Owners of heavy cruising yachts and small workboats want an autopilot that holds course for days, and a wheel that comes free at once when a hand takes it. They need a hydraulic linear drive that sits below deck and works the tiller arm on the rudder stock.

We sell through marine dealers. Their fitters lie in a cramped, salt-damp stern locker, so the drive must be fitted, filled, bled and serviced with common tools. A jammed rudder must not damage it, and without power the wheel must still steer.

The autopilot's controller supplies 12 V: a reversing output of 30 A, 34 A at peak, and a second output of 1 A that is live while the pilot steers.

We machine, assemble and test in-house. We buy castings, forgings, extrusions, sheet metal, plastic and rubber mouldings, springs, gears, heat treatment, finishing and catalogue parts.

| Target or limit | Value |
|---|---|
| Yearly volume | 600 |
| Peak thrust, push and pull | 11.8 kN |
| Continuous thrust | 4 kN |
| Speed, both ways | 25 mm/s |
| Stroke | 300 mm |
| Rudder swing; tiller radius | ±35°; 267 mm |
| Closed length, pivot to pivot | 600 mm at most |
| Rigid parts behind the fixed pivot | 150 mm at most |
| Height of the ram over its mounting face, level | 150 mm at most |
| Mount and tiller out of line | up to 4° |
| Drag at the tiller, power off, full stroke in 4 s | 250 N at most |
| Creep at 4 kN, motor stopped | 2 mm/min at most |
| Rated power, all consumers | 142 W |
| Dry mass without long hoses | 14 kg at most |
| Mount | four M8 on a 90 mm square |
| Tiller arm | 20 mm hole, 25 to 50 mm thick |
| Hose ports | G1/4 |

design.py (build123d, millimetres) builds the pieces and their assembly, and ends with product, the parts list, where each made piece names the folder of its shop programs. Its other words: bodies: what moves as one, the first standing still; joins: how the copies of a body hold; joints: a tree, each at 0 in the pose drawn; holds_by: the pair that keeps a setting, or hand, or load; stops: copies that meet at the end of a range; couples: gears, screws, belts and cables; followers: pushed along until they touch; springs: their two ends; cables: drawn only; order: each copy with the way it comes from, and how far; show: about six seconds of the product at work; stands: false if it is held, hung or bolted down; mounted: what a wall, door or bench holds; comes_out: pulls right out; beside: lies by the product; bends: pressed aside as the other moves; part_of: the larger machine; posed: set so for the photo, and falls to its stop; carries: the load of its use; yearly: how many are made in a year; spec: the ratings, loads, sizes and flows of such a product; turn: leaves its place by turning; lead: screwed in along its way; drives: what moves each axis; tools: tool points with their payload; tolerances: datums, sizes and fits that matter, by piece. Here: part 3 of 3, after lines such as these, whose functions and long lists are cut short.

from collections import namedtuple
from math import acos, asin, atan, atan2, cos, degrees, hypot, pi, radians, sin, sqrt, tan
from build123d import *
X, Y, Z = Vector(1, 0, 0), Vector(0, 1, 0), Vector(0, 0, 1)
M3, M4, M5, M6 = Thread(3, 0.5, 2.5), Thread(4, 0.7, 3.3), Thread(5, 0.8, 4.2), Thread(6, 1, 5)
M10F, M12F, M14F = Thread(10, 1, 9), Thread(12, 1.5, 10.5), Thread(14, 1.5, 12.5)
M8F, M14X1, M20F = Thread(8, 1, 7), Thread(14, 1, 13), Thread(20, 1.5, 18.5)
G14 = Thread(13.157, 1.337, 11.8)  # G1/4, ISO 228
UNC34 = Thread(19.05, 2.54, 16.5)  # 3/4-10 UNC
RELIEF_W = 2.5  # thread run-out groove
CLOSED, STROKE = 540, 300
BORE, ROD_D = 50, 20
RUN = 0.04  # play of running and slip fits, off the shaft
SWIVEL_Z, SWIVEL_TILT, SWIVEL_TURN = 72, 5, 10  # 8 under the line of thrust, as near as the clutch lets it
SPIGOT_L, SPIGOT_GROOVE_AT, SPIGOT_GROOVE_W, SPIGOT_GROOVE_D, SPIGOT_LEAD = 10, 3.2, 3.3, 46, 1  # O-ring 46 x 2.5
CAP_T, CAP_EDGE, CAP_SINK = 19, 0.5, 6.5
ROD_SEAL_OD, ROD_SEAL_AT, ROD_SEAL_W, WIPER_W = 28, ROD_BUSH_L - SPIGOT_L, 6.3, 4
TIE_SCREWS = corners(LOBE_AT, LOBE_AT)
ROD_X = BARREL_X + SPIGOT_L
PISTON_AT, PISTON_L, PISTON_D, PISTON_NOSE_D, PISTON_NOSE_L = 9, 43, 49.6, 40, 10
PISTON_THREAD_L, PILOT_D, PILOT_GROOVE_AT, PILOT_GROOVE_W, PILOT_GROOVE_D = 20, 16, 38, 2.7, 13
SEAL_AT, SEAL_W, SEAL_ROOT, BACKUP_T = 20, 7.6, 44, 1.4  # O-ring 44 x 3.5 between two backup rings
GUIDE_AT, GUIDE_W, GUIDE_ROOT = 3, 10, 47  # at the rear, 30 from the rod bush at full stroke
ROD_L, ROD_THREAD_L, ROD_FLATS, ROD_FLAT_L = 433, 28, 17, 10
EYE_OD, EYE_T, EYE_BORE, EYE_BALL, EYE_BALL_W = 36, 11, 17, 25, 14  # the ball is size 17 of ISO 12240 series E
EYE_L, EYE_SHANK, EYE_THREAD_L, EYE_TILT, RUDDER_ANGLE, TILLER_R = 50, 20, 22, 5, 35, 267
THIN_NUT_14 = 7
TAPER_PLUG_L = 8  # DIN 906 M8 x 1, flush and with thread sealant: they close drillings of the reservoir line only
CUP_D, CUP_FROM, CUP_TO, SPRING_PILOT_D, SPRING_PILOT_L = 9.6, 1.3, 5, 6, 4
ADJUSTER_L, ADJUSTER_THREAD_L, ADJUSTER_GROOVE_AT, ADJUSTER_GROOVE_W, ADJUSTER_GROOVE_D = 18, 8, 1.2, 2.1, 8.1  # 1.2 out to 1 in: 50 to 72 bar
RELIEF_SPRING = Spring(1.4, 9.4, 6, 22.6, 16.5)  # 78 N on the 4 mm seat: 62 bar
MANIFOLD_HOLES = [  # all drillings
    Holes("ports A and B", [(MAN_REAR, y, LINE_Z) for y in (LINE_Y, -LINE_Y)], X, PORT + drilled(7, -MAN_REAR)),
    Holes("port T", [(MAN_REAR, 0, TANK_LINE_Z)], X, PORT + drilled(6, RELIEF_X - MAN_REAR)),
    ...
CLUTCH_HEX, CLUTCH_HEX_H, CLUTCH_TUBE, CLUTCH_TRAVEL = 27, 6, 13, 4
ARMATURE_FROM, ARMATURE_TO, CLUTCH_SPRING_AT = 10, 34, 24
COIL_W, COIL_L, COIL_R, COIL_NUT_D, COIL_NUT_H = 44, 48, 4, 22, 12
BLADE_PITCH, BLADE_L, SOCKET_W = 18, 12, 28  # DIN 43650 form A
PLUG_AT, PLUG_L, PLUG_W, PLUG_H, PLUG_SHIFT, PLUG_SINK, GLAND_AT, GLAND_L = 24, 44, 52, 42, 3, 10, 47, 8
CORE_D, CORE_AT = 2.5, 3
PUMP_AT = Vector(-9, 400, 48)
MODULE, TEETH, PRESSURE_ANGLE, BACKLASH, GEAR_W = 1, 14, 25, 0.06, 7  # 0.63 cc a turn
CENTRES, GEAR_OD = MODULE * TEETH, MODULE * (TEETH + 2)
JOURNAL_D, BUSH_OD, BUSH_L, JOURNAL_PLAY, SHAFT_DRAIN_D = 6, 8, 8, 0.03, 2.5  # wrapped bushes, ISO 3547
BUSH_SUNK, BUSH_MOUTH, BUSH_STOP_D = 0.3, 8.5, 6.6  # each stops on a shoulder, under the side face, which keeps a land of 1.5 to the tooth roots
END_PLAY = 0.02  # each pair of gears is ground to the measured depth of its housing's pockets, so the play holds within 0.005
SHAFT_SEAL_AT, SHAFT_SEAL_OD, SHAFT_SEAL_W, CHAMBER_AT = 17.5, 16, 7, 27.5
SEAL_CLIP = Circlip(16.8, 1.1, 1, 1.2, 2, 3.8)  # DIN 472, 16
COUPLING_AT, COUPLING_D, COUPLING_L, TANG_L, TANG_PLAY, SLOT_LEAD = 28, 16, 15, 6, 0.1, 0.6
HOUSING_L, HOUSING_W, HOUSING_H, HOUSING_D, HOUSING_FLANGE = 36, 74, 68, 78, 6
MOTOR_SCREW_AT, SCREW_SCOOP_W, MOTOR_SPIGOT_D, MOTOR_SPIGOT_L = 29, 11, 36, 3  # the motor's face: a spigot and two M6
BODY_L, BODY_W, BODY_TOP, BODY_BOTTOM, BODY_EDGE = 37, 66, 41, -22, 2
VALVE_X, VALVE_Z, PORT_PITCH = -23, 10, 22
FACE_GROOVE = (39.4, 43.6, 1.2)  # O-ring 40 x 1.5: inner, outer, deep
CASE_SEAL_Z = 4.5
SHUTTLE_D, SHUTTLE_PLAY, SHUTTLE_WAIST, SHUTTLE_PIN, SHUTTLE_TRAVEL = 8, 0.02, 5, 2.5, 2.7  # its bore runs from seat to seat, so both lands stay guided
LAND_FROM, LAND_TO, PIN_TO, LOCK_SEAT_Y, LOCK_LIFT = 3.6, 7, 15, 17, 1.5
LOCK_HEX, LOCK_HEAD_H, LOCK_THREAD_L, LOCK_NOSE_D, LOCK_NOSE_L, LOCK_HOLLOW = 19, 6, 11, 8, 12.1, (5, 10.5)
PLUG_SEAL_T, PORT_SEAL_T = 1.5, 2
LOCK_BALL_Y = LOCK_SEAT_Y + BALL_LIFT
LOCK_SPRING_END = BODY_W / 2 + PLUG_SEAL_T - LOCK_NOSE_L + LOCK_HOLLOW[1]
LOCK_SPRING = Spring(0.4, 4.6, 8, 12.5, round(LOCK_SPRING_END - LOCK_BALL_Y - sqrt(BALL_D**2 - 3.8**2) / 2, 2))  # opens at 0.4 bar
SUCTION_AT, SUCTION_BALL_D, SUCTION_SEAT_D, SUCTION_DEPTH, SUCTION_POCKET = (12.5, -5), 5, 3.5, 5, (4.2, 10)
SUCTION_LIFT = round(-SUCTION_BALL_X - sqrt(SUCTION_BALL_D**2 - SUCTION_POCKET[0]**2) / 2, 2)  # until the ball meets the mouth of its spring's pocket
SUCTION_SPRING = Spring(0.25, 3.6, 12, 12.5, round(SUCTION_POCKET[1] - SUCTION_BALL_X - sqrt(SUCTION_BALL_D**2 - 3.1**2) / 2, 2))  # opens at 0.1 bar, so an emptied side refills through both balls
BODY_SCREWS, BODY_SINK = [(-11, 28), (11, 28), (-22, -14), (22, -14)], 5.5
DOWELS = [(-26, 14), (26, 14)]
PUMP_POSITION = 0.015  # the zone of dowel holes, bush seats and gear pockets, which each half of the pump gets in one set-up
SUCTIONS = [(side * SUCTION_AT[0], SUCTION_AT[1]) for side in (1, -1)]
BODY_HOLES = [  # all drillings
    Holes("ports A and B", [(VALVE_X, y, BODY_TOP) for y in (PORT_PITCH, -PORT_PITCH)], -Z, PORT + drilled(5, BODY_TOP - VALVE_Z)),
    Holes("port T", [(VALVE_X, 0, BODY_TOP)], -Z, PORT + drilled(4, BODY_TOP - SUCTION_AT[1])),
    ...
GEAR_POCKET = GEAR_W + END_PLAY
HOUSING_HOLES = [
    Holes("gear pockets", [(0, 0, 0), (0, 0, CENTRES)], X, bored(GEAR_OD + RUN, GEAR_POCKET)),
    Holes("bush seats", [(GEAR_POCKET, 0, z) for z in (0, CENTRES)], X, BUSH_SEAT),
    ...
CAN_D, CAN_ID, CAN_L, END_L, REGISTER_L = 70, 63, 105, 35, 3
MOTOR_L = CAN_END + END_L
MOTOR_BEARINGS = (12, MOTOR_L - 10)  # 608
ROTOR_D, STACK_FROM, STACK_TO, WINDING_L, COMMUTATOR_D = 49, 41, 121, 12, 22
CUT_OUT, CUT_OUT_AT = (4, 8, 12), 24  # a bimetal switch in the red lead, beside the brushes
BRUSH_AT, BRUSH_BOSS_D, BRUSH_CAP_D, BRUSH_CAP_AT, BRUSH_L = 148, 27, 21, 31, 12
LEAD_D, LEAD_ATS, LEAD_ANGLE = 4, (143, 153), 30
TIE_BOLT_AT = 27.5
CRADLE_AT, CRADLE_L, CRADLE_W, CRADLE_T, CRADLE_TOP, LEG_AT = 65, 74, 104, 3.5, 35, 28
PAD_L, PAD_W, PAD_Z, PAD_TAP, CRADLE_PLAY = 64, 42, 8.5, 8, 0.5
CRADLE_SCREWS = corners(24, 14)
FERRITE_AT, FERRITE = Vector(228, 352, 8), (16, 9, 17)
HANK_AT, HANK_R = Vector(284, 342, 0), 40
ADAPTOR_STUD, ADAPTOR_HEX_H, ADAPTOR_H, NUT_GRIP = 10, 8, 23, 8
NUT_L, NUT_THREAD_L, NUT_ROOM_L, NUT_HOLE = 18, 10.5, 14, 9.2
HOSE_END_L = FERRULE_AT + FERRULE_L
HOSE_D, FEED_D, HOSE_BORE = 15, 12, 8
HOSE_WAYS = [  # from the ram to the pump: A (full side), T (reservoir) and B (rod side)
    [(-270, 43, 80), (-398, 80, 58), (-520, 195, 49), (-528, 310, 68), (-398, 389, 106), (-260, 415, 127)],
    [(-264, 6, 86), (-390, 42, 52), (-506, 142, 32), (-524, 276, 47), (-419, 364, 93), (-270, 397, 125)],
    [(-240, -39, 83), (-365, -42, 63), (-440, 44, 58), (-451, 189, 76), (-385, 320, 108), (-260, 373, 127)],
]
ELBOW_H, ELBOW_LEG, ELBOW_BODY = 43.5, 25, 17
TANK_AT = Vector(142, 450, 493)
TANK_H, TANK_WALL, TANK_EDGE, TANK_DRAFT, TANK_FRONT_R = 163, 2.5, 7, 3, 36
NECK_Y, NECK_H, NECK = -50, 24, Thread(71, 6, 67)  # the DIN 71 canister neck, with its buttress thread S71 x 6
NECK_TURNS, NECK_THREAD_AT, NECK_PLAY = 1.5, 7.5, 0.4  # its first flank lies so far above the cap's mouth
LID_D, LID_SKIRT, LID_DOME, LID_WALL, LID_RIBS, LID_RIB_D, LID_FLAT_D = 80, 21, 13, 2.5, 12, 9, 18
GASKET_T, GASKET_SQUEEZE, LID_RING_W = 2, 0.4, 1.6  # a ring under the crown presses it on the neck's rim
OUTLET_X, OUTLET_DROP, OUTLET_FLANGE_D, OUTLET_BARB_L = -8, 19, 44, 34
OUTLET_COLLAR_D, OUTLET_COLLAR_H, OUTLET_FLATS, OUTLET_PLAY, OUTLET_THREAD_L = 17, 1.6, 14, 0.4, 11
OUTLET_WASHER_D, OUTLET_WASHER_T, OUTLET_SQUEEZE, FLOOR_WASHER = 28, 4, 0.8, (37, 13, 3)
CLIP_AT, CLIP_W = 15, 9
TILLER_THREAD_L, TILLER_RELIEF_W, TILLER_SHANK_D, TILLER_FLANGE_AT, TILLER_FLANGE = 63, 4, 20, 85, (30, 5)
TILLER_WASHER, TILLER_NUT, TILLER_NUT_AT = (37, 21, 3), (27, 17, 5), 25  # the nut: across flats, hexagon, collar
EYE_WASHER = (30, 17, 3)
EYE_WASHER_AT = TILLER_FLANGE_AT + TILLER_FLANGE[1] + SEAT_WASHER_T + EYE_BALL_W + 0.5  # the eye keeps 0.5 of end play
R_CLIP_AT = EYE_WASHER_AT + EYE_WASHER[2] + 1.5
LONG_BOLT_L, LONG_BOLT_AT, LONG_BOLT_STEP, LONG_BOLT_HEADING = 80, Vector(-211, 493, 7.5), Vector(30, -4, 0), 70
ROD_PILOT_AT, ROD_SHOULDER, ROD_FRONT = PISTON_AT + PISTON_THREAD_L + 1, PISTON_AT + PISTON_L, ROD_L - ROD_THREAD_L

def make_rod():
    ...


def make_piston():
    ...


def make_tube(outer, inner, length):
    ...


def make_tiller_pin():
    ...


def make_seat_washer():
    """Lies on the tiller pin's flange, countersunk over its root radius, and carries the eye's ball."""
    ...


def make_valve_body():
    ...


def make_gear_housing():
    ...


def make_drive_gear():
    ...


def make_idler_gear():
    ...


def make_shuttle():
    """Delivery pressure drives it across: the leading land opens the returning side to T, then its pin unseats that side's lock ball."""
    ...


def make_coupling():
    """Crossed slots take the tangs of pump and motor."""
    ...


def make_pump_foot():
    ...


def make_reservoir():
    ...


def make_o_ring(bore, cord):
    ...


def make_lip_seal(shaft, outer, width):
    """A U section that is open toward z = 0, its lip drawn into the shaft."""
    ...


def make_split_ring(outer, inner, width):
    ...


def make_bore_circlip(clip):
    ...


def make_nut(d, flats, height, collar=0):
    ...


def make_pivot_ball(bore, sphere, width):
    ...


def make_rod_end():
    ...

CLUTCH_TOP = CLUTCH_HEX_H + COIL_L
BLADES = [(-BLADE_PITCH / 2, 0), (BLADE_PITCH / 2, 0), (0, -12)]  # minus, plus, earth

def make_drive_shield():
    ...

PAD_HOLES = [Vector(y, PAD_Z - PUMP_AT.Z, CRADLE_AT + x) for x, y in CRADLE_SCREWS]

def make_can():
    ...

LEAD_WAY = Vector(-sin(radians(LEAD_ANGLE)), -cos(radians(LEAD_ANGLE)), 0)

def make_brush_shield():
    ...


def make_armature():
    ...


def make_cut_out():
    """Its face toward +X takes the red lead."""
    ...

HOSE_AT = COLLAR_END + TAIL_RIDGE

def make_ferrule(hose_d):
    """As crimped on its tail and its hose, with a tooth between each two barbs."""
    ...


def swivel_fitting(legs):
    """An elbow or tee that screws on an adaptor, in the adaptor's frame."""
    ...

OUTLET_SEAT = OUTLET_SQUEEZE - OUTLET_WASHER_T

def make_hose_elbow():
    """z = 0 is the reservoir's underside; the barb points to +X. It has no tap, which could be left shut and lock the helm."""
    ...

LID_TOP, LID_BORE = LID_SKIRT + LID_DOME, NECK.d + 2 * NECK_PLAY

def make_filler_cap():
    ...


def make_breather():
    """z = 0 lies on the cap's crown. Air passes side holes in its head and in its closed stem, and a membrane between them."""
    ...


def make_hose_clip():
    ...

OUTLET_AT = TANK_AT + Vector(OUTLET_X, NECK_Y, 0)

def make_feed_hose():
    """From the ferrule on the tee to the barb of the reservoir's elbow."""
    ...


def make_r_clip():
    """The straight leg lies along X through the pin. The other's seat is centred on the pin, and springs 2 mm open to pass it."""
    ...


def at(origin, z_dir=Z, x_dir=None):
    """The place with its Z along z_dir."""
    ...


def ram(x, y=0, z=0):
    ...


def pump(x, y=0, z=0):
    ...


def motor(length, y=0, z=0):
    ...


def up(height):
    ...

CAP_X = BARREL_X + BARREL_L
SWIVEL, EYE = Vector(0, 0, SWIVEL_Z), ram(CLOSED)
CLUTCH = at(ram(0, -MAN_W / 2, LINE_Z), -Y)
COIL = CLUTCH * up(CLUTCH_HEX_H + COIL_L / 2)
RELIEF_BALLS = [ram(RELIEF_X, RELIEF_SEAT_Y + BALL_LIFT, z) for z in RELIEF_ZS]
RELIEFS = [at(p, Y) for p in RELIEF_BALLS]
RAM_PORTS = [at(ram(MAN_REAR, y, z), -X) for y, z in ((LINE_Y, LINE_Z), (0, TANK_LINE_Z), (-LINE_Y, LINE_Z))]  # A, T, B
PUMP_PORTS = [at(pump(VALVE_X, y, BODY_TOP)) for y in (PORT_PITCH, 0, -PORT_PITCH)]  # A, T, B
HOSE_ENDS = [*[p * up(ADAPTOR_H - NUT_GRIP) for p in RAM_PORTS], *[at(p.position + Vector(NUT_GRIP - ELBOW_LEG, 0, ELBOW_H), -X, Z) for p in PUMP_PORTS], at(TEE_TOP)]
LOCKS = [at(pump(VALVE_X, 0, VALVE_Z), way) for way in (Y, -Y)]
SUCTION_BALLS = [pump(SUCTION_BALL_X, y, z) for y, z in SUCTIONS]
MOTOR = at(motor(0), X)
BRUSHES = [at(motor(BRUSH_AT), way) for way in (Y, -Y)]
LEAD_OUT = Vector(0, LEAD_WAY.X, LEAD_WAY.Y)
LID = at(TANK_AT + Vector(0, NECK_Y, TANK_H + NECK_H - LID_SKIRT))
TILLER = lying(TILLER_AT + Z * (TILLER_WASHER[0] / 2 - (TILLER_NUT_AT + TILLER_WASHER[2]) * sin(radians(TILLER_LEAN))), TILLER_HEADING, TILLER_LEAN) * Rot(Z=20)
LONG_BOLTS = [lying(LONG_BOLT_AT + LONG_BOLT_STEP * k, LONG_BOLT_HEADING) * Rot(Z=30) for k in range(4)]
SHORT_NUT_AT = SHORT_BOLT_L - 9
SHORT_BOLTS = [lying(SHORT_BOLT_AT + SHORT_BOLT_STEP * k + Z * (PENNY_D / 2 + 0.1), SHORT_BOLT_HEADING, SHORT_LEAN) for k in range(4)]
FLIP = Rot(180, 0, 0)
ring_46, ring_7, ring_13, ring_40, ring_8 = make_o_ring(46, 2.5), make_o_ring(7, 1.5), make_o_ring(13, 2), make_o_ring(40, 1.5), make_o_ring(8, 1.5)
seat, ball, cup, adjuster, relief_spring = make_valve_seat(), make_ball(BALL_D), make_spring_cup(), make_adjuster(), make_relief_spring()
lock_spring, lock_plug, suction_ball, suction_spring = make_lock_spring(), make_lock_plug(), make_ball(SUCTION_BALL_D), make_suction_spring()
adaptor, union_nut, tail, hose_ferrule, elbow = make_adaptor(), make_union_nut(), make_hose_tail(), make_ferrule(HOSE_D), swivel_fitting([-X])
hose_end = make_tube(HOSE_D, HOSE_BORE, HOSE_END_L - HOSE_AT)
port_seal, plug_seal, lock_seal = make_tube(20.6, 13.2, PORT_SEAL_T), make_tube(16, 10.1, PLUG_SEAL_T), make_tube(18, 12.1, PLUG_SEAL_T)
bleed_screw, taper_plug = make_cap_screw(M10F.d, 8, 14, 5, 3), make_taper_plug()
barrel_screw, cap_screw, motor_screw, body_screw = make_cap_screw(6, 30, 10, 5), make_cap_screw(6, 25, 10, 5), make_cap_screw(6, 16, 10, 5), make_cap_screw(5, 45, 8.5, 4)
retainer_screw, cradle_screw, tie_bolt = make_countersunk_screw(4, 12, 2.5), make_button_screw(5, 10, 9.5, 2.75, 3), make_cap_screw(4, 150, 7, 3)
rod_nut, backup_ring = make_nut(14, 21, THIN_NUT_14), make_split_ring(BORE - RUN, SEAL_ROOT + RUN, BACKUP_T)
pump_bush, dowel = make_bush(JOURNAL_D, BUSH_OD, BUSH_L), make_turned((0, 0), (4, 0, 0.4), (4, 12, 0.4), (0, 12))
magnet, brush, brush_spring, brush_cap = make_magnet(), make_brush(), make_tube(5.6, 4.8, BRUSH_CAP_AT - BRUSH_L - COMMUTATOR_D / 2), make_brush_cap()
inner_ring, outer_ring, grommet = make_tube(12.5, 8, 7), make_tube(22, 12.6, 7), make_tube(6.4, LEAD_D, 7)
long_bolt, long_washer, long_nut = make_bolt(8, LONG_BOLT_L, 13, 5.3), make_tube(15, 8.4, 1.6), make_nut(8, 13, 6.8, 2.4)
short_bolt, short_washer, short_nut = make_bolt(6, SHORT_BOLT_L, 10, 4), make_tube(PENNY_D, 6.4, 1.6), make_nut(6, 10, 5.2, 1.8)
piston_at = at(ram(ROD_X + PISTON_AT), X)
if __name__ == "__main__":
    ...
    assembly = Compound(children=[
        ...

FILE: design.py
        at(ram(CAP_X + CAP_T), -X) * make_lip_seal(ROD_D, ROD_SEAL_OD, WIPER_W),  # Wiper-1
        at(ram(ROD_X), X) * make_rod(),  # Rod-1
        at(ram(ROD_X + PILOT_GROOVE_AT + PILOT_GROOVE_W / 2), X) * ring_13,  # Small ring-2
        piston_at * make_piston(),  # Piston-1
        piston_at * up(SEAL_AT + SEAL_W / 2) * make_o_ring(SEAL_ROOT, 3.5),  # Piston seal-1
        *[piston_at * up(z) * backup_ring for z in (SEAL_AT + 0.05, SEAL_AT + SEAL_W - BACKUP_T - 0.05)],  # Backup ring
        piston_at * up(GUIDE_AT + 0.1) * make_split_ring(BORE - RUN, GUIDE_ROOT, GUIDE_W - 0.2),  # Guide ring-1
        *[at(ram(x - THIN_NUT_14), X, Z) * rod_nut for x in (ROD_X + PISTON_AT, CLOSED - EYE_L)],  # Rod nut
        at(EYE) * make_rod_end(),  # Rod end-1
        at(EYE) * make_pivot_ball(EYE_BORE, EYE_BALL, EYE_BALL_W),  # Eye ball-1

        at(pump(0)) * make_valve_body(),  # Valve body-1
        at(pump(0)) * make_gear_housing(),  # Gear housing-1
        at(pump(END_PLAY / 2), X, Z) * make_drive_gear(),  # Drive gear-1
        at(pump(END_PLAY / 2, 0, CENTRES), X, Z) * Rot(Z=180 / TEETH) * make_idler_gear(),  # Idler gear-1
        *[at(pump(x, 0, z), X) * pump_bush for x in (-BUSH_SUNK - BUSH_L, GEAR_POCKET + BUSH_SUNK) for z in (0, CENTRES)],  # Pump bush
        at(pump(SHAFT_SEAL_AT), X) * make_lip_seal(JOURNAL_D, SHAFT_SEAL_OD, SHAFT_SEAL_W),  # Shaft seal-1
        at(pump(SHAFT_SEAL_AT + SHAFT_SEAL_W + 0.05), X) * make_bore_circlip(SEAL_CLIP),  # Seal circlip-1
        *[at(p, X) * ring_40 for p in (pump(-FACE_GROOVE[2] / 2, 0, CASE_SEAL_Z), motor(FACE_GROOVE[2] / 2))],  # Face ring
        *[at(pump(-6, y, z), X) * dowel for y, z in DOWELS],  # Dowel
        *[at(pump(BODY_SINK - BODY_L, y, z), -X) * body_screw for y, z in BODY_SCREWS],  # Body screw
        LOCKS[0] * make_shuttle(),  # Shuttle-1
        *[p * up(LOCK_SEAT_Y) * seat for p in LOCKS],  # Valve seat
        *[p * up(LOCK_BALL_Y) * ball for p in LOCKS],  # Valve ball
        *[p * up(LOCK_SPRING_END - LOCK_SPRING.fitted) * lock_spring for p in LOCKS],  # Lock spring
        *[p * up(BODY_W / 2) * lock_seal for p in LOCKS],  # Lock seal
        *[p * up(BODY_W / 2 + PLUG_SEAL_T) * Rot(Z=30) * lock_plug for p in LOCKS],  # Lock plug
        *[at(p) * suction_ball for p in SUCTION_BALLS],  # Suction ball
        *[at(pump(SUCTION_POCKET[1], y, z), -X) * suction_spring for y, z in SUCTIONS],  # Suction spring
        at(pump(VALVE_X, BODY_W / 2, SUCTION_AT[1]), Y) * taper_plug,  # Blanking plug-3
        at(pump(COUPLING_AT), X, Z) * make_coupling(),  # Coupling-1
        MOTOR * make_drive_shield(),  # Drive shield-1
        MOTOR * make_can(),  # Motor can-1
        *[MOTOR * Rot(Z=a) * magnet for a in (0, 180)],  # Magnet
        MOTOR * make_brush_shield(),  # Brush shield-1
        *[at(motor(MOTOR_L - 4, 0, z), X) * tie_bolt for z in (TIE_BOLT_AT, -TIE_BOLT_AT)],  # Tie bolt
        at(motor(0), X, Z) * make_armature(),  # Armature-1
        *[MOTOR * up(z) * inner_ring for z in MOTOR_BEARINGS],  # Motor bearing inner
        *[MOTOR * up(z) * outer_ring for z in MOTOR_BEARINGS],  # Motor bearing outer
        *[p * brush for p in BRUSHES],  # Brush
        *[p * up(COMMUTATOR_D / 2 + BRUSH_L) * brush_spring for p in BRUSHES],  # Brush spring
        *[p * up(BRUSH_CAP_AT) * brush_cap for p in BRUSHES],  # Brush cap
        *[at(motor(x) + LEAD_OUT * (CAN_D / 2 - 6), LEAD_OUT) * grommet for x in LEAD_ATS],  # Lead grommet
        MOTOR * at(LEAD_WAY * CUT_OUT_AT + Z * LEAD_ATS[0], Z, LEAD_WAY) * make_cut_out(),  # Thermal cut-out-1
        *[at(motor(-HOUSING_FLANGE, y), -X) * motor_screw for y in (MOTOR_SCREW_AT, -MOTOR_SCREW_AT)],  # Motor screw
        at(motor(CRADLE_AT, 0, -PUMP_AT.Z)) * make_pump_foot(),  # Pump foot-1
        *[at(motor(CRADLE_AT + x, y, PAD_Z - CRADLE_T - PUMP_AT.Z), -Z) * cradle_screw for x, y in CRADLE_SCREWS],  # Foot screw
        at(FERRITE_AT - X * FERRITE[2] / 2, X) * make_tube(*FERRITE),  # Ferrite-1

        *[p * port_seal for p in RAM_PORTS + PUMP_PORTS],  # Port seal
        *[p * adaptor for p in RAM_PORTS + PUMP_PORTS],  # Adaptor
        *[p * elbow for p in PUMP_PORTS[::2]],  # Elbow
        PUMP_PORTS[1] * swivel_fitting([-X, Z]),  # Tee-1
        *[p * tail for p in HOSE_ENDS],  # Hose tail
        *[p * union_nut for p in HOSE_ENDS],  # Union nut
        *[p * hose_ferrule for p in HOSE_ENDS[:-1]],  # Ferrule
        HOSE_ENDS[-1] * make_ferrule(FEED_D),  # Feed ferrule-1
        *[p * up(HOSE_AT) * hose_end for p in HOSE_ENDS[:-1]],  # Pressure hose
        Pos() * make_feed_hose(),  # Feed hose-1
        at(TANK_AT) * make_reservoir(),  # Reservoir-1
        LID * make_filler_cap(),  # Filler cap-1
        LID * up(LID_SKIRT) * make_tube(NECK.d, NECK.core - 2 * TANK_WALL - 2, GASKET_T),  # Cap gasket-1
        LID * up(LID_TOP) * make_breather(),  # Breather-1
        at(OUTLET_AT) * make_hose_elbow(),  # Hose elbow-1
        at(OUTLET_AT + Z * OUTLET_SEAT) * make_tube(OUTLET_WASHER_D, OUTLET_COLLAR_D, OUTLET_WASHER_T),  # Outlet washer-1
        at(OUTLET_AT + Z * TANK_WALL) * make_tube(*FLOOR_WASHER),  # Floor washer-1
        at(OUTLET_AT + Z * (TANK_WALL + FLOOR_WASHER[2])) * make_nut(12, 18, 6),  # Outlet nut-1
        at(OUTLET_AT + Vector(CLIP_AT, 0, -OUTLET_DROP), X, -Y) * make_hose_clip(),  # Hose clip-1

        TILLER * make_tiller_pin(),  # Tiller pin-1
        TILLER * up(TILLER_NUT_AT) * make_tube(*TILLER_WASHER),  # Tiller washer-1
        TILLER * up(TILLER_NUT_AT) * FLIP * make_nut(UNC34.d, *TILLER_NUT),  # Tiller nut-1
        TILLER * up(TILLER_FLANGE_AT + TILLER_FLANGE[1]) * make_seat_washer(),  # Seat washer-1
        TILLER * up(EYE_WASHER_AT) * make_tube(*EYE_WASHER),  # Eye washer-1
        TILLER * up(R_CLIP_AT) * FLIP * make_r_clip(),  # R clip-1
        *[p * long_bolt for p in LONG_BOLTS],  # Ram bolt
        *[p * up(z) * long_washer for p in LONG_BOLTS for z in (-1.6, 11 - LONG_BOLT_L)],  # Ram washer
        *[p * up(11 - LONG_BOLT_L) * FLIP * long_nut for p in LONG_BOLTS],  # Ram nut
        *[p * short_bolt for p in SHORT_BOLTS],  # Pump bolt
        *[p * up(-1.6) * short_washer for p in SHORT_BOLTS],  # Pump washer
        *[p * up(-SHORT_NUT_AT) * FLIP * short_nut for p in SHORT_BOLTS],  # Pump nut
    ])


# ================================================================ the product
def copies(name, first, last=None):
    """Names of the copies 1 to first, or first to last."""
    return [f"{name}-{k}" for k in (range(first, last + 1) if last else range(1, first + 1))]


def male(thread, start, end):
    return {"male": True, "d": thread.d, "pitch": thread.pitch, "from": Z * start if isinstance(start, (int, float)) else start, "to": Z * end if isinstance(end, (int, float)) else end}


def female(thread, start, end):
    return {**male(thread, start, end), "male": False}


def tapped_in(table):
    return [female(step, Vector(mouth), Vector(mouth) + holes.along * step.depth) for holes in table for mouth in holes.mouths for step in holes.steps if step.kind == "tap"]


def registered(table, *names):
    """A half of the pump: its joint face and dowel holes are the datums, and the named bores keep their places to them."""
    def bores(name):
        holes = next(row for row in table if row.name == name)
        fit = next(step for step in holes.steps if step.kind in ("ream", "bore"))
        return [{"at": Vector(mouth) + holes.along * fit.depth / 2, "d": fit.d, "size": "H7", "position": PUMP_POSITION} for mouth in holes.mouths]
    return {"datums": [Vector(0, 0, BODY_SCREWS[0][1]), *[bore["at"] for bore in bores("dowels")]], "features": [bore for name in ("dowels", *names) for bore in bores(name)]}

def made(name, material, finish, **more):
    return {name: {"folder": name.lower().replace(" ", "_"), "material": material, "finish": finish, **more}}


def bought(name, what, material, finish, grams, **more):
    return {name: {"bought": what, "material": material, "finish": finish, "grams": grams, **more}}


def standard(name, size, finish="stainless steel"):
    return {name: {"bought": size, "finish": finish}}


def o_ring(name, size):
    return {name: {"bought": f"ORING {size}", "material": "rubber NBR", "finish": "black rubber"}}


def put(names, way, travel):
    return {"put": [names] if isinstance(names, str) else names, "from": way, "travel": travel}


def first(*names):
    return {"put": list(names)}


def group(name, *steps):
    return {"group": name, "steps": list(steps)}


def slide(name, on, moves, origin, axis, low, high, **more):
    return {"name": name, "type": "slide", "on": on, "moves": moves, "at": origin, "axis": axis, "range": [low, high], **more}


def coil_spring(copy, start_body, place, start, end_body, end):
    return {"copy": copy, "from": [start_body, (place * up(start)).position], "to": [end_body, (place * up(end)).position]}


def run(d, finish, points):
    """A hose or wire through (body, point) or (body, point, direction); elsewhere it heads from the point before to the next."""
    return {"d": d, "finish": finish, "through": [
        [p[0], Vector(p[1]), Vector(p[2]) if len(p) > 2 else (Vector(points[k + 1][1]) - Vector(points[k - 1][1])).normalized()] for k, p in enumerate(points)]}


def hose(k):
    """The free length of a pressure hose, between its two crimped ends."""
    ram_end, pump_end = ((HOSE_ENDS[i] * up(HOSE_END_L - 0.5)).position for i in (k, k + 3))
    return run(HOSE_D, "black rubber", [("ram", ram_end, -X), ("ram", ram_end - X * 15, -X), *[("frame", p) for p in HOSE_WAYS[k]], ("frame", pump_end - X * 15, X), ("frame", pump_end, X)])


def motor_lead(k, finish, turns):
    """From the brush shield along the floor, through the ferrite and into a hank of (radius, height) quarter turns."""
    inside, side = motor(LEAD_ATS[k]) + LEAD_OUT * CUT_OUT_AT, Y * (2 * k - 1) * (LEAD_D / 2 + 0.1)
    floor = Vector(motor(LEAD_ATS[k] + 20).X, FERRITE_AT.Y + 18 + 10 * k, LEAD_D / 2 + 1)
    way = [("frame", inside, LEAD_OUT), ("frame", inside + LEAD_OUT * 12, LEAD_OUT), ("frame", floor, Vector(3, -1, 0).normalized()),
           *[("frame", FERRITE_AT + side + X * x, X) for x in (-FERRITE[2] / 2 - 1, FERRITE[2] / 2 + 1)]]
    for n, (r, z) in enumerate(turns):
        a = radians(90 - 90 * n)
        way.append(("frame", HANK_AT + Vector(r * cos(a), r * sin(a), z), Vector(sin(a), -cos(a), 0)))
    return run(LEAD_D, finish, way)


def clutch_core(k, finish):
    side = BLADES[k][0]
    spots = [Vector(PLUG_AT + BLADE_L, side, 0), *[Vector(GLAND_AT, side / abs(side) * CORE_AT, PLUG_SHIFT + PLUG_W / 2 + z) for z in (-4, GLAND_L + 10)]]
    return run(CORE_D, finish, [("ram", (COIL * Pos(p)).position, way) for p, way in zip(spots, (X, -Y, -Y))])


def on_tiller(travel):
    """Swivel and eye angles while the eye follows the tiller, which stands square to the ram at mid-stroke."""
    middle, length = CLOSED + STROKE / 2, CLOSED + travel
    stock = hypot(middle, TILLER_R)
    swing = acos((length**2 + stock**2 - TILLER_R**2) / (2 * length * stock))
    closed = acos((CLOSED**2 + stock**2 - TILLER_R**2) / (2 * CLOSED * stock))
    return {"ram": travel, "swivel.turn": round(degrees(closed - swing), 1), "eye.turn": round(degrees(asin(travel / 2 / TILLER_R)), 1)}


ALLOY, STAINLESS, BRASS, GEAR_STEEL = "aluminium 6061-T6", "stainless steel 316", "brass C360", "case-hardening steel 16MnCr5"
MOTOR_UNIT = "permanent-magnet DC motor 12 V 130 W, 4000 rpm, IP67, with mounting pad and self-resetting thermal cut-out"
CLUTCH_UNIT = "solenoid cartridge valve M20x1.5, 3 ports, normally open, lapped spool"
CAP_UNIT = "vented screw cap DIN 71, with NBR gasket and a breather with splash baffle and oil-repellent membrane"
HOSE_UNIT = "oil hose set DN8 with brass BS 5200 swivel ends, ready crimped and proof-tested: three wire-braid hoses EN 857 1SC, 215 bar, and a feed hose"
SWIVEL_UNIT, EYE_UNIT = "spherical plain bearing GE20, stainless", "rod end, bore 17, female M14x1.5, stainless"
ELBOW_THREADS = [female(G14, ADAPTOR_H - NUT_GRIP, ADAPTOR_H - NUT_GRIP + NUT_THREAD_L), male(G14, Vector(-ELBOW_BODY / 2 - RELIEF_W, 0, ELBOW_H), Vector(-ELBOW_LEG, 0, ELBOW_H))]
MOTOR_FIXED = ["Drive shield-1", "Motor can-1", "Brush shield-1", "Thermal cut-out-1", *[c for n in ("Magnet", "Tie bolt", "Motor bearing outer", "Brush", "Brush spring", "Brush cap", "Lead grommet") for c in copies(n, 2)]]
MOTOR_TURNING = ["Armature-1", *copies("Motor bearing inner", 2)]
KIT = ["Tiller pin-1", "Tiller washer-1", "Tiller nut-1", "Seat washer-1", "Eye washer-1", "R clip-1", *copies("Ram washer", 8), *[c for n in ("Ram bolt", "Ram nut", "Pump bolt", "Pump washer", "Pump nut") for c in copies(n, 4)]]
HOSES = {k: [f"{name}-{n}" for name in ("Pressure hose", "Hose tail", "Union nut", "Ferrule") for n in (k, k + 3)] for k in (1, 2, 3)}
TILLER_WAY, LONG_WAY, SHORT_WAY = (p.z_axis.direction for p in (TILLER, LONG_BOLTS[0], SHORT_BOLTS[0]))
RELIEF_BAR = 62
PUMP_TURNS = 3

product = {
    "name": "Hydraulic linear autopilot drive",
    "yearly": 600,
    "pieces": {
        **made("Foot", "aluminium A356", "#9a9d9c paint"),  # in the T6 temper, yield 165 MPa, against 113 at the mouth of the pin's seat
        **made("Swivel pin", STAINLESS, "stainless steel"),
        **made("Retainer", STAINLESS, "stainless steel"),
        **made("Manifold", ALLOY, "aluminium", threads=tapped_in(MANIFOLD_HOLES)),
        **made("Barrel", "aluminium 6063-T6", "aluminium"),
        **made("Front cap", ALLOY, "#1b1c20 anodised"),
        **made("Rod bush", "phosphor bronze", "bronze"),
        # Rod and swivel pin are of bright-drawn bar, yield 350 MPa; at full stroke and thrust the rod reaches 133 MPa.
        **made("Rod", STAINLESS, "stainless steel", threads=[male(M14F, 0, ROD_PILOT_AT - RELIEF_W), male(M14F, ROD_FRONT + RELIEF_W, ROD_L)]),
        **made("Piston", ALLOY, "aluminium", threads=[female(M14F, 0, PISTON_THREAD_L)]),
        **made("Valve seat", "bearing steel 100Cr6", "steel"),
        **made("Spring cup", BRASS, "brass"),
        **made("Adjuster", STAINLESS, "stainless steel", threads=[male(M14X1, ADJUSTER_L - ADJUSTER_THREAD_L, ADJUSTER_L)]),
        **made("Relief spring", "spring steel", "steel"),
        **made("Tiller pin", "stainless steel 17-4PH", "stainless steel", threads=[male(UNC34, 0, TILLER_THREAD_L - TILLER_RELIEF_W)]),  # H1150 bar, yield 725 MPa, against 310 at the journal's root
        **made("Seat washer", STAINLESS, "stainless steel"),
        **made("Valve body", ALLOY, "aluminium", threads=tapped_in(BODY_HOLES)),
        **made("Gear housing", ALLOY, "aluminium"),
        **made("Drive gear", GEAR_STEEL, "steel"),
        **made("Idler gear", GEAR_STEEL, "steel"),
        **made("Shuttle", "bearing steel 100Cr6", "steel"),
        **made("Lock plug", "stainless steel 303", "blackened steel", threads=[male(M12F, -PLUG_SEAL_T - RELIEF_W, -LOCK_THREAD_L)]),
        **made("Lock spring", "spring steel", "steel"),
        **made("Suction spring", "spring steel", "steel"),
        **made("Coupling", "acetal (POM)", "white plastic"),
        **made("Pump foot", "aluminium 6063-T6", "#1b1c20 anodised"),
        **made("Reservoir", "HDPE", "#e2e3dc plastic"),

        **bought("Swivel ball", SWIVEL_UNIT, "stainless steel 420", "stainless steel", 29),
        **bought("Swivel ring", SWIVEL_UNIT, "stainless steel 420", "stainless steel", 34),
        **bought("Swivel seal", "closed-cell NBR foam washer 36x48x8", "foam", "black rubber", 1),
        **bought("Rod end", EYE_UNIT, STAINLESS, "stainless steel", 100, threads=[female(M14F, -X * EYE_L, X * (EYE_THREAD_L - EYE_L))]),
        **bought("Eye ball", EYE_UNIT, "stainless steel 420", "stainless steel", 23),
        **bought("Pump bush", "PTFE-lined wrapped bush 6x8x8", "phosphor bronze", "bronze", 1.4),
        **bought("Rod seal", "U-cup rod seal 20x28x5.7", "rubber NBR", "blue rubber", 2),
        **bought("Wiper", "press-in rod wiper seal 20x28x4", "rubber NBR", "black rubber", 2),
        **bought("Shaft seal", "rotary shaft seal 6x16x7, short lip for 10 bar", "rubber NBR", "black rubber", 2),
        **bought("Backup ring", "split backup ring 44x50x1.4", "PTFE", "white plastic", 1, flexible=True),
        **bought("Guide ring", "split piston guide ring 50x47x9.8", "acetal (POM)", "white plastic", 3, flexible=True),
        **bought("Port seal", "bonded seal washer G1/4, NBR lip", "stainless steel 316", "stainless steel", 3),
        **bought("Plug seal", "bonded seal washer M10, NBR lip", "stainless steel 316", "stainless steel", 1.4),
        **bought("Lock seal", "bonded seal washer M12, NBR lip", "stainless steel 316", "stainless steel", 1.6),
        **bought("Bleed screw", "socket plug DIN 908 M10x1, black", STAINLESS, "blackened steel", 8, threads=[male(M10F, 0, -8)]),
        **bought("Blanking plug", "taper socket plug DIN 906 M8x1", STAINLESS, "stainless steel", 2.4, threads=[male(M8F, 0, -TAPER_PLUG_L)]),
        **bought("Clutch sleeve", CLUTCH_UNIT, "steel C45", "zinc steel", 105, threads=[male(M20F, 0, -9.5), male(M12F, CLUTCH_TOP - 1, CLUTCH_TOP + 8)]),
        **bought("Clutch spool", CLUTCH_UNIT, GEAR_STEEL, "steel", 25),
        **bought("Clutch spring", CLUTCH_UNIT, "spring steel", "steel", 1),
        **bought("Coil", "solenoid coil 12 V 12 W, DIN 43650 A", "PA6-GF30", "#26282b plastic", 340, threads=[female(M3, X * PLUG_AT, X * (PLUG_AT - 9))]),
        **bought("Coil nut", "knurled coil nut M12x1.5", "PA6-GF30", "black plastic", 5, threads=[female(M12F, 0, COIL_NUT_H - 2)]),
        **bought("Coil plug", "valve connector plug DIN 43650 A, large box, with suppressor diode and two-hole gland", "PA6-GF30", "#26282b plastic", 55),
        **bought("Plug screw", "centre screw M3x40 of a DIN 43650 plug", STAINLESS, "stainless steel", 3, threads=[male(M3, 0, -40)]),
        **bought("Drive shield", MOTOR_UNIT, "aluminium A380", "aluminium", 270, threads=[female(M6, X * x, X * x + Z * 12) for x in (MOTOR_SCREW_AT, -MOTOR_SCREW_AT)]),
        **bought("Motor can", MOTOR_UNIT, "mild steel S235", "#222428 paint", 740, threads=[female(M5, p, p + Y * PAD_TAP) for p in PAD_HOLES]),
        **bought("Brush shield", MOTOR_UNIT, "aluminium A380", "aluminium", 190),
        **bought("Magnet", MOTOR_UNIT, "ferrite", "dark grey", 170),
        **bought("Tie bolt", MOTOR_UNIT, STAINLESS, "stainless steel", 16),
        **bought("Armature", MOTOR_UNIT, "electrical steel M400-50A", "copper", 1350),
        **bought("Brush", MOTOR_UNIT, "carbon", "dark grey", 2),
        **bought("Brush spring", MOTOR_UNIT, "phosphor bronze", "bronze", 0.3),
        **bought("Brush cap", MOTOR_UNIT, "bakelite", "black plastic", 3),
        **bought("Lead grommet", MOTOR_UNIT, "rubber NBR", "black rubber", 0.2),
        **bought("Thermal cut-out", MOTOR_UNIT, "PBT-GF30", "black plastic", 2),
        **bought("Motor bearing inner", MOTOR_UNIT, "bearing steel 100Cr6", "steel", 4),
        **bought("Motor bearing outer", MOTOR_UNIT, "bearing steel 100Cr6", "steel", 8),
        **bought("Ferrite", "ferrite sleeve 16x9x17", "ferrite", "grey plastic", 11),
        **bought("Elbow", "swivel elbow G1/4 female to male, 60 degree cone", "brass CW617N", "brass", 68, threads=ELBOW_THREADS),
        **bought("Tee", "swivel run tee G1/4, 60 degree cone", "brass CW617N", "brass", 78, threads=[*ELBOW_THREADS, male(G14, ELBOW_H + ELBOW_BODY / 2 + RELIEF_W, ELBOW_H + ELBOW_LEG)]),
        **bought("Adaptor", "male adaptor G1/4, BS 5200, with a 60 degree cone", "brass CW617N", "brass", 32,
                 threads=[male(G14, -ADAPTOR_STUD, PORT_SEAL_T / 2), male(G14, PORT_SEAL_T + ADAPTOR_HEX_H + RELIEF_W, ADAPTOR_H)]),
        **bought("Union nut", HOSE_UNIT, "brass CW617N", "brass", 30, threads=[female(G14, 0, NUT_THREAD_L)]),
        **bought("Hose tail", HOSE_UNIT, "brass CW617N", "brass", 15),
        **bought("Ferrule", HOSE_UNIT, "brass CW617N", "brass", 35),
        **bought("Feed ferrule", HOSE_UNIT, "brass CW617N", "brass", 27),
        **bought("Pressure hose", HOSE_UNIT, "rubber NBR", "black rubber", 6, tube=HOSE_D),
        **bought("Feed hose", HOSE_UNIT, "rubber NBR", "#23272b rubber", 85, tube=FEED_D),
        **bought("Filler cap", CAP_UNIT, "PP", "black plastic", 35),
        **bought("Breather", CAP_UNIT, "PP", "black plastic", 1.5),
        **bought("Cap gasket", CAP_UNIT, "rubber NBR", "black rubber", 3),
        **bought("Hose elbow", "hose elbow M12x1.5 with 8 mm barb", "brass CW617N", "blackened steel", 110, threads=[male(M12F, OUTLET_COLLAR_H, TANK_WALL + OUTLET_THREAD_L)]),
        **bought("Outlet washer", "flat sealing washer 17x28x4", "rubber NBR", "black rubber", 2),
        **bought("Floor washer", "wide washer ISO 7093 M12", STAINLESS, "stainless steel", 22),
        **bought("Hose clip", "worm-drive hose clip 8-14", STAINLESS, "stainless steel", 8),
        **bought("Tiller nut", "nylon-insert nut 3/4-10 UNC", STAINLESS, "stainless steel", 58, threads=[female(UNC34, 0, sum(TILLER_NUT[1:]))]),
        **bought("R clip", "R-clip 2.5 for a 17 mm pin", "stainless spring steel 301", "stainless steel", 5.5, flexible=True),
        **bought("Foot circlip", "circlip DIN 471 32x1.5", "stainless spring steel 301", "stainless steel", 3.5, flexible=True),
        **bought("Ball circlip", "circlip DIN 471 20x1.2", "stainless spring steel 301", "stainless steel", 1.3, flexible=True),
        **bought("Seal circlip", "circlip DIN 472 16x1", "stainless spring steel 301", "stainless steel", 0.6, flexible=True),
        **bought("Ram washer", "small washer ISO 7092 M8", STAINLESS, "stainless steel", 1.5),
        **bought("Pump washer", "penny washer M6x25", STAINLESS, "stainless steel", 6),
        **o_ring("Barrel ring", "46x2.5"), **o_ring("Gallery ring", "7x1.5"), **o_ring("Small ring", "13x2"), **o_ring("Face ring", "40x1.5"),
        **o_ring("Adjuster ring", "8x1.5"), **o_ring("Clutch face ring", "21x1.5"), **o_ring("Clutch nose ring", "11x2"), **o_ring("Piston seal", "44x3.5"),
        **standard("Valve ball", "BALL 6", "steel"), **standard("Suction ball", "BALL 5", "steel"), **standard("Dowel", "ISO2338 4x12", "steel"),
        **standard("Retainer screw", "ISO10642 M4x12"), **standard("Rod nut", "ISO4035 M14x1.5"),
        **standard("Barrel screw", "ISO4762 M6x30"), **standard("Cap screw", "ISO4762 M6x25"), **standard("Motor screw", "ISO4762 M6x16"),
        **standard("Body screw", "ISO4762 M5x45"), **standard("Foot screw", "ISO7380 M5x10"),
        **standard("Outlet nut", "ISO4035 M12x1.5"), **standard("Eye washer", "ISO7089 M16"), **standard("Tiller washer", "ISO7089 M20"),
        **standard("Ram bolt", "ISO4017 M8x80"), **standard("Ram nut", "ISO7040 M8"),
        **standard("Pump bolt", "ISO4017 M6x40"), **standard("Pump nut", "ISO7040 M6"),
    },
    "bodies": {
        "frame": ["Foot-1"],
        "ram": [
            "Manifold-1", "Swivel ring-1", "Retainer-1", *copies("Retainer screw", 3), "Clutch sleeve-1", "Clutch spring-1", "Clutch face ring-1", "Small ring-1", "Clutch nose ring-1",
            "Coil-1", "Coil nut-1", "Coil plug-1", "Plug screw-1", "Barrel-1", "Front cap-1", "Rod bush-1", "Rod seal-1", "Wiper-1",
            *[c for n in ("Valve seat", "Relief spring", "Adjuster", "Adjuster ring", "Bleed screw", "Plug seal", "Blanking plug", "Barrel ring", "Gallery ring") for c in copies(n, 2)],
            *[c for n in ("Port seal", "Adaptor", "Hose tail", "Union nut", "Ferrule", "Pressure hose") for c in copies(n, 3)],
            *[c for n in ("Barrel screw", "Cap screw") for c in copies(n, 4)]],
        "rod": ["Rod-1", "Piston-1", "Small ring-2", "Piston seal-1", *copies("Backup ring", 2), "Guide ring-1", *copies("Rod nut", 2), "Rod end-1"],
        "eye ball": ["Eye ball-1"],
        "clutch spool": ["Clutch spool-1"],
        "rod side poppet": ["Valve ball-1", "Spring cup-1"],
        "full side poppet": ["Valve ball-2", "Spring cup-2"],
        "pump shaft": ["Drive gear-1", "Coupling-1", *MOTOR_TURNING],
        "idler": ["Idler gear-1"],
        "shuttle": ["Shuttle-1"],
        "lock ball A": ["Valve ball-3"],
        "lock ball B": ["Valve ball-4"],
        "suction ball A": ["Suction ball-1"],
        "suction ball B": ["Suction ball-2"],
        "filler cap": ["Filler cap-1", "Cap gasket-1", "Breather-1"],
    },
    "joins": [
        *[[s, "Manifold-1", "press"] for s in copies("Valve seat", 2)],
        *[[s, "Valve body-1", "press"] for s in copies("Valve seat", 3, 4) + copies("Pump bush", 2)],
        *[[s, "Gear housing-1", "press"] for s in copies("Pump bush", 3, 4) + copies("Dowel", 2) + ["Shaft seal-1"]],
        ["Rod bush-1", "Front cap-1", "press"], ["Wiper-1", "Front cap-1", "press"],
        ["Hose clip-1", "Feed hose-1", "clamp"],
        ["Swivel pin-1", "Foot-1", "glue"],  # a demountable retaining compound: it stops fretting, and keeps salt water from between the two metals
        ["Foot circlip-1", "Swivel pin-1", "snap"], ["Ball circlip-1", "Swivel pin-1", "snap"], ["Seal circlip-1", "Gear housing-1", "snap"],
    ],
    "joints": [
        # On the boat the tiller carries the eye and so moves this joint; without it the ram sinks to its tilt stop.
        {"name": "swivel", "type": "ball", "on": "frame", "moves": "ram", "at": SWIVEL, "axis": Z, "holds_by": "load", "posed": True,
         "range": {"tilt": [-SWIVEL_TILT, SWIVEL_TILT], "lean": [-SWIVEL_TILT, SWIVEL_TILT], "turn": [-SWIVEL_TURN, SWIVEL_TURN]}},
        slide("ram", "ram", "rod", ram(CAP_X), X, 0, STROKE),
        {"name": "eye", "type": "ball", "on": "rod", "moves": "eye ball", "at": EYE, "axis": Z, "holds_by": "load",
         "range": {"tilt": [-EYE_TILT, EYE_TILT], "lean": [-EYE_TILT, EYE_TILT], "turn": [-RUDDER_ANGLE - SWIVEL_TURN, RUDDER_ANGLE + SWIVEL_TURN]}},
        slide("clutch", "ram", "clutch spool", CLUTCH.position, -Y, 0, CLUTCH_TRAVEL),
        slide("rod side relief", "ram", "rod side poppet", RELIEF_BALLS[0], Y, 0, 1, holds_by="load"),
        slide("full side relief", "ram", "full side poppet", RELIEF_BALLS[1], Y, 0, 1, holds_by="load"),
        {"name": "pump", "type": "hinge", "on": "frame", "moves": "pump shaft", "at": pump(0), "axis": X},
        {"name": "idler", "type": "hinge", "on": "frame", "moves": "idler", "at": pump(0, 0, CENTRES), "axis": X},
        slide("shuttle", "frame", "shuttle", LOCKS[0].position, Y, -SHUTTLE_TRAVEL, SHUTTLE_TRAVEL, holds_by="load"),
        slide("lock A", "frame", "lock ball A", pump(VALVE_X, LOCK_BALL_Y, VALVE_Z), Y, 0, LOCK_LIFT, holds_by="load"),
        slide("lock B", "frame", "lock ball B", pump(VALVE_X, -LOCK_BALL_Y, VALVE_Z), -Y, 0, LOCK_LIFT, holds_by="load"),
        slide("suction A", "frame", "suction ball A", SUCTION_BALLS[0], X, 0, SUCTION_LIFT, holds_by="load"),
        slide("suction B", "frame", "suction ball B", SUCTION_BALLS[1], X, 0, SUCTION_LIFT, holds_by="load"),
        {"name": "filler cap", "type": "screw", "on": "frame", "moves": "filler cap", "at": LID.position, "axis": Z, "pitch": NECK.pitch, "range": [0, 360 * (NECK_TURNS + 0.25)], "comes_out": True},
    ],
    "stops": [
        {"joint": "ram", "at": 0, "between": ["Rod-1", "Manifold-1"]}, {"joint": "ram", "at": STROKE, "between": ["Piston-1", "Front cap-1"]},
        *[{"joint": f"suction {s}", "at": SUCTION_LIFT, "between": [f"Suction ball-{k}", "Gear housing-1"]} for k, s in enumerate("AB", 1)],
    ],
    "couples": [{"follows": "idler", "drive": "pump", "ratio": -1, "between": ["Idler gear-1", "Drive gear-1"]}],
    "followers": [{"joint": "lock A", "between": ["Valve ball-3", "Shuttle-1"], "toward": -1}, {"joint": "lock B", "between": ["Valve ball-4", "Shuttle-1"], "toward": -1}],
    "bends": [["Swivel seal-1", c] for c in ["Retainer-1", *copies("Retainer screw", 3)]],
    "springs": [
        *[coil_spring(c, body, p, CUP_TO, "ram", CUP_TO + RELIEF_SPRING.fitted) for c, body, p in zip(copies("Relief spring", 2), ("rod side poppet", "full side poppet"), RELIEFS)],
        *[coil_spring(f"Lock spring-{k + 1}", f"lock ball {s}", LOCKS[k], LOCK_SPRING_END - LOCK_SPRING.fitted, "frame", LOCK_SPRING_END) for k, s in enumerate("AB")],
        *[coil_spring(f"Suction spring-{k + 1}", "frame", at(pump(SUCTION_POCKET[1], *SUCTIONS[k]), -X), 0, f"suction ball {s}", SUCTION_SPRING.fitted) for k, s in enumerate("AB")],
        coil_spring("Clutch spring-1", "clutch spool", CLUTCH, CLUTCH_SPRING_AT, "ram", ARMATURE_TO + CLUTCH_TRAVEL),
    ],
    "drives": [
        # Rated is what the motor gives without a rest, 20 bar. 2.5 L/min gives 21 mm/s out and 25 mm/s in.
        {"joint": "ram", "by": ["Barrel-1", "Piston-1"], "rated": 4000, "peak": 11800, "speed": 25},
        # 130 W; 62 bar on 0.63 cc takes 0.72 to 0.85 N m with the pump's friction, and a pull of 4 kN 0.29 to 0.34; the peak is at 34 A
        {"joint": "pump", "by": ["Motor can-1", "Armature-1"], "rated": 0.35, "peak": 0.9, "speed": 24000},
        {"joint": "clutch", "by": ["Clutch sleeve-1", "Clutch spool-1"], "rated": 20, "peak": 30, "speed": 80},
    ],
    "tools": [{"on": "Eye ball-1", "at": EYE, "payload_kg": 0}],  # the tiller takes the thrust and carries its own weight
    # Supply: the autopilot's course computer, a box of its own that is left out, on the boat's 12 V battery. It holds the fuse and the current limit; the drive has no board or sensor.
    #   motor rail   12 V, reversing, 30 A continuous and 34 A peak: red and black leads, 4 mm2, through the ferrite to the two brushes; red positive extends the rod
    #   cut-out      in the red lead inside the motor, which draws 13 A at its rating: on the reliefs, at 30 A, it opens within a minute, and it closes again when cool
    #   clutch rail  12 V, 1 A: brown (+) and blue (-) cores, 1.5 mm2, through the gland of the DIN plug to the coil's blades
    #   stop         standby or loss of power cuts both rails: the pump stops, the clutch spring opens the bypass, and the helm is free
    "cables": [
        *[hose(k) for k in range(3)],
        motor_lead(0, "red plastic", [(HANK_R - 8, 7), (HANK_R + 1, 7), (HANK_R + 3, 3), (HANK_R + 4, 2.5), (HANK_R + 2, 2.5), (HANK_R - 1, 2.5), (HANK_R - 2, 2.5), (HANK_R - 1, 2.5), (HANK_R - 3, 2.5), (HANK_R - 5, 6), (HANK_R - 2, 8), (HANK_R - 8, 2.5)]),
        motor_lead(1, "black plastic", [(HANK_R - 2, 11), (HANK_R - 4, 11), (HANK_R - 8, 3), (HANK_R - 12, 2.5), (HANK_R - 9, 2.5), (HANK_R - 10, 2.5)]),
        clutch_core(0, "blue plastic"), clutch_core(1, "brown plastic"),
    ],
    # The fixing screws, the piston and its nut go in with medium threadlocker: the drive shakes, and its load reverses.
    "order": [
        group("swivel", first("Swivel pin-1"), put("Retainer-1", Z, 40), put(["Swivel ball-1", "Swivel ring-1"], Z, 25), put("Ball circlip-1", Z, 8)),
        *[group(f"adjuster {k}", first(f"Adjuster-{k}"), put(f"Adjuster ring-{k}", -Y, 12)) for k in (1, 2)],
        group("clutch", first("Clutch sleeve-1", "Clutch spool-1", "Clutch spring-1"), put("Clutch face ring-1", Y, 55), put("Small ring-1", Y, 25), put("Clutch nose ring-1", Y, 8)),
        group("rod", first("Piston-1"), put("Guide ring-1", -X, 16), put("Backup ring-1", X, 18), put("Piston seal-1", X, 16), put("Backup ring-2", X, 12),
              group("bare rod", first("Rod-1"), put("Small ring-2", -X, 45)), put("@bare rod", X, 55), put("Rod nut-1", -X, 12)),
        group("cap", first("Front cap-1"), put("Rod seal-1", -X, 26), put("Rod bush-1", -X, 20), put("Wiper-1", X, 8), put("Barrel ring-2", -X, 12), put("Gallery ring-2", -X, 15)),
        # The piston enters from the rear, so that its seal never meets the gallery's cross hole.
        group("cylinder", first("Barrel-1"), put("@rod", -X, ROD_L + 15), put("@cap", X, 90), put(copies("Cap screw", 4), X, 35), put("Rod nut-2", X, 30), put(["Rod end-1", "Eye ball-1"], X, 22)),
        group("actuator", first("Manifold-1"),
              put(copies("Valve seat", 2), Y, 50), put(copies("Valve ball", 2), Y, 45), put(copies("Spring cup", 2), Y, 42), put(copies("Relief spring", 2), Y, 38),
              put("@adjuster 1", Y, 25), put("@adjuster 2", Y, 25),
              put("Blanking plug-1", Z, 12), put("Blanking plug-2", -Z, 12), put(copies("Plug seal", 2), Z, 8), put(copies("Bleed screw", 2), Z, 12),
              put("@clutch", -Y, 52), put("@swivel", -Z, 40), put(copies("Retainer screw", 3), -Z, 55),
              put(["Barrel ring-1", "Gallery ring-1"], X, 15), put("@cylinder", X, 15),
              *[{"put": [c], "path": [X * 32, Vector(0, y, z)]} for c, (y, z) in zip(copies("Barrel screw", 4), TIE_SCREWS)],
              put("Coil-1", -Y, 60), put("Coil nut-1", -Y, 12), put("Coil plug-1", X, 16), put("Plug screw-1", X, 55),
              put(copies("Port seal", 3), -X, 8), put("Adaptor-2", -X, 15), put(["Adaptor-1", "Adaptor-3"], -X, 15)),
        group("ram", first("Foot-1"), put("Swivel seal-1", Z, 12), put("@actuator", Z, 55), put("Foot circlip-1", -Z, 8)),
        group("valve body", first("Valve body-1"), put(copies("Pump bush", 2), X, 12), put("Valve seat-3", Y, 24), put("Shuttle-1", -Y, 52), put("Valve seat-4", -Y, 24),
              *[put(f"{name}-{k}", way, travel) for ball_k, k0, way in ((3, 1, Y), (4, 2, -Y)) for name, k, travel in (("Valve ball", ball_k, 20), ("Lock spring", k0, 16), ("Lock seal", k0, 8), ("Lock plug", k0, 16))],
              put("Blanking plug-3", Y, 10), put(copies("Suction ball", 2), X, 14), put(copies("Suction spring", 2), X, 10), put("Face ring-1", X, 10)),
        group("motor", first(*MOTOR_FIXED, *MOTOR_TURNING), put("Face ring-2", -X, 10), put("Coupling-1", -X, 14)),
        group("pump", first("Gear housing-1"), put(copies("Pump bush", 3, 4), -X, 20), put(copies("Dowel", 2), -X, 10), put("Drive gear-1", -X, 38), put("Idler gear-1", -X, 26),
              put("Shaft seal-1", X, 20), put("Seal circlip-1", X, 15), put("@motor", X, 15), put(copies("Motor screw", 2), -X, 45),
              put("@valve body", -X, 15), put(copies("Body screw", 4), -X, 55), put("Pump foot-1", -Z, 30), put(copies("Foot screw", 4), -Z, 14),
              put(copies("Port seal", 4, 6), Z, 8), put("Adaptor-5", Z, 15), put("Tee-1", Z, 12), put(["Adaptor-4", "Adaptor-6"], Z, 15), put(copies("Elbow", 2), Z, 12)),
        group("feed hose", first("Hose tail-7", "Union nut-7", "Feed ferrule-1", "Feed hose-1"), put("Hose clip-1", -X, 18)),
        group("filler cap", first("Filler cap-1", "Breather-1", "Cap gasket-1")),
        group("reservoir", first("Reservoir-1"), group("outlet", first("Hose elbow-1"), put("Outlet washer-1", Z, 18)), put("@outlet", -Z, 16),
              put("Floor washer-1", Z, TANK_H + NECK_H), put("Outlet nut-1", Z, TANK_H + NECK_H), {**put("@filler cap", Z, 25), "lead": NECK.pitch, "at": LID.position}),
        group("tiller pin", first("Tiller pin-1"), put("Tiller washer-1", -TILLER_WAY, 30), put("Tiller nut-1", -TILLER_WAY, 28),
              put("Seat washer-1", TILLER_WAY, 32), put("Eye washer-1", TILLER_WAY, 16), put("R clip-1", TILLER.x_axis.direction, 40)),
        *[group(f"ram bolt {k}", first(f"Ram bolt-{k}"), put(f"Ram washer-{2 * k - 1}", -LONG_WAY, 85), put(f"Ram washer-{2 * k}", -LONG_WAY, 18), put(f"Ram nut-{k}", -LONG_WAY, 15)) for k in range(1, 5)],
        *[group(f"pump bolt {k}", first(f"Pump bolt-{k}"), put(f"Pump washer-{k}", -SHORT_WAY, 45), put(f"Pump nut-{k}", -SHORT_WAY, 14)) for k in range(1, 5)],
        # Of each three fittings the middle one goes first, while a spanner has room round it.
        first("@ram"), put("@pump", Z, 50), *[put(HOSES[k], -X, 15) for k in (2, 1, 3)], put("@feed hose", Z, 15), put("@reservoir", -X, 30),
        put("Ferrite-1", Z, 30), put("@tiller pin", Z, 40), *[put(f"@{kind} bolt {k}", Z, 30) for kind in ("ram", "pump") for k in range(1, 5)],
    ],
    "show": [
        {"move": {"clutch": CLUTCH_TRAVEL, "shuttle": -SHUTTLE_TRAVEL, "suction B": SUCTION_LIFT}, "seconds": 0.4},
        *[{"move": {**on_tiller(STROKE * k / 4), "pump": 360 * PUMP_TURNS * k / 4}, "seconds": 0.6, "steady": True} for k in (1, 2, 3, 4)],
        {"move": {"shuttle": SHUTTLE_TRAVEL, "suction B": 0}, "seconds": 0.3},
        *[{"move": {**on_tiller(STROKE * k / 4), "pump": 360 * PUMP_TURNS * k / 4}, "seconds": 0.6, "steady": True} for k in (3, 2, 1, 0)],
        {"move": {"clutch": 0, "shuttle": 0}, "seconds": 0.4},
    ],
    "tolerances": {"Valve body": registered(BODY_HOLES, "drive bush", "idler bush"), "Gear housing": registered(HOUSING_HOLES, "bush seats", "gear pockets")},
    "carries": [{"on": ["Eye ball-1"], "newtons": 11800, "way": -X}],
    "stands": False,
    "mounted": ["Foot-1", "Pump foot-1", "Reservoir-1"],
    "beside": KIT,
    "part_of": "boat's steering gear",
    "spec": {
        "grams": 12000,
        "volts": 12, "watts": 142,
        "mates": [["Foot-1", "holes 90"], ["Adaptor-1", "G1/4"]],
        "loads": [*[{"in": c, "bar": RELIEF_BAR} for c in ("Barrel-1", "Manifold-1", "Valve body-1", "Gear housing-1")], {"in": "Reservoir-1", "bar": 0.02}],  # the reservoir is vented
        "flows": [
            {"of": "oil", "bar": RELIEF_BAR, "in": (RAM_PORTS[0] * up(ADAPTOR_H / 2)).position, "out": (RAM_PORTS[2] * up(ADAPTOR_H / 2)).position, "open": {"clutch": 0}, "shut": {"clutch": CLUTCH_TRAVEL}, "bore": 2.5},
            {"of": "oil", "bar": RELIEF_BAR, "in": (HOSE_ENDS[0] * up(HOSE_END_L - 3)).position, "out": ram(ROD_X + 5, 0, 18), "bore": 5},
            {"of": "oil", "bar": RELIEF_BAR, "in": (HOSE_ENDS[2] * up(HOSE_END_L - 3)).position, "out": ram(CAP_X - SPIGOT_L - 5, 0, 18), "bore": 4},
            {"of": "oil", "bar": 0.05, "in": OUTLET_AT + Z * 9, "out": (PUMP_PORTS[1] * up(ADAPTOR_H / 2)).position, "bore": 4},
        ],
    },
}
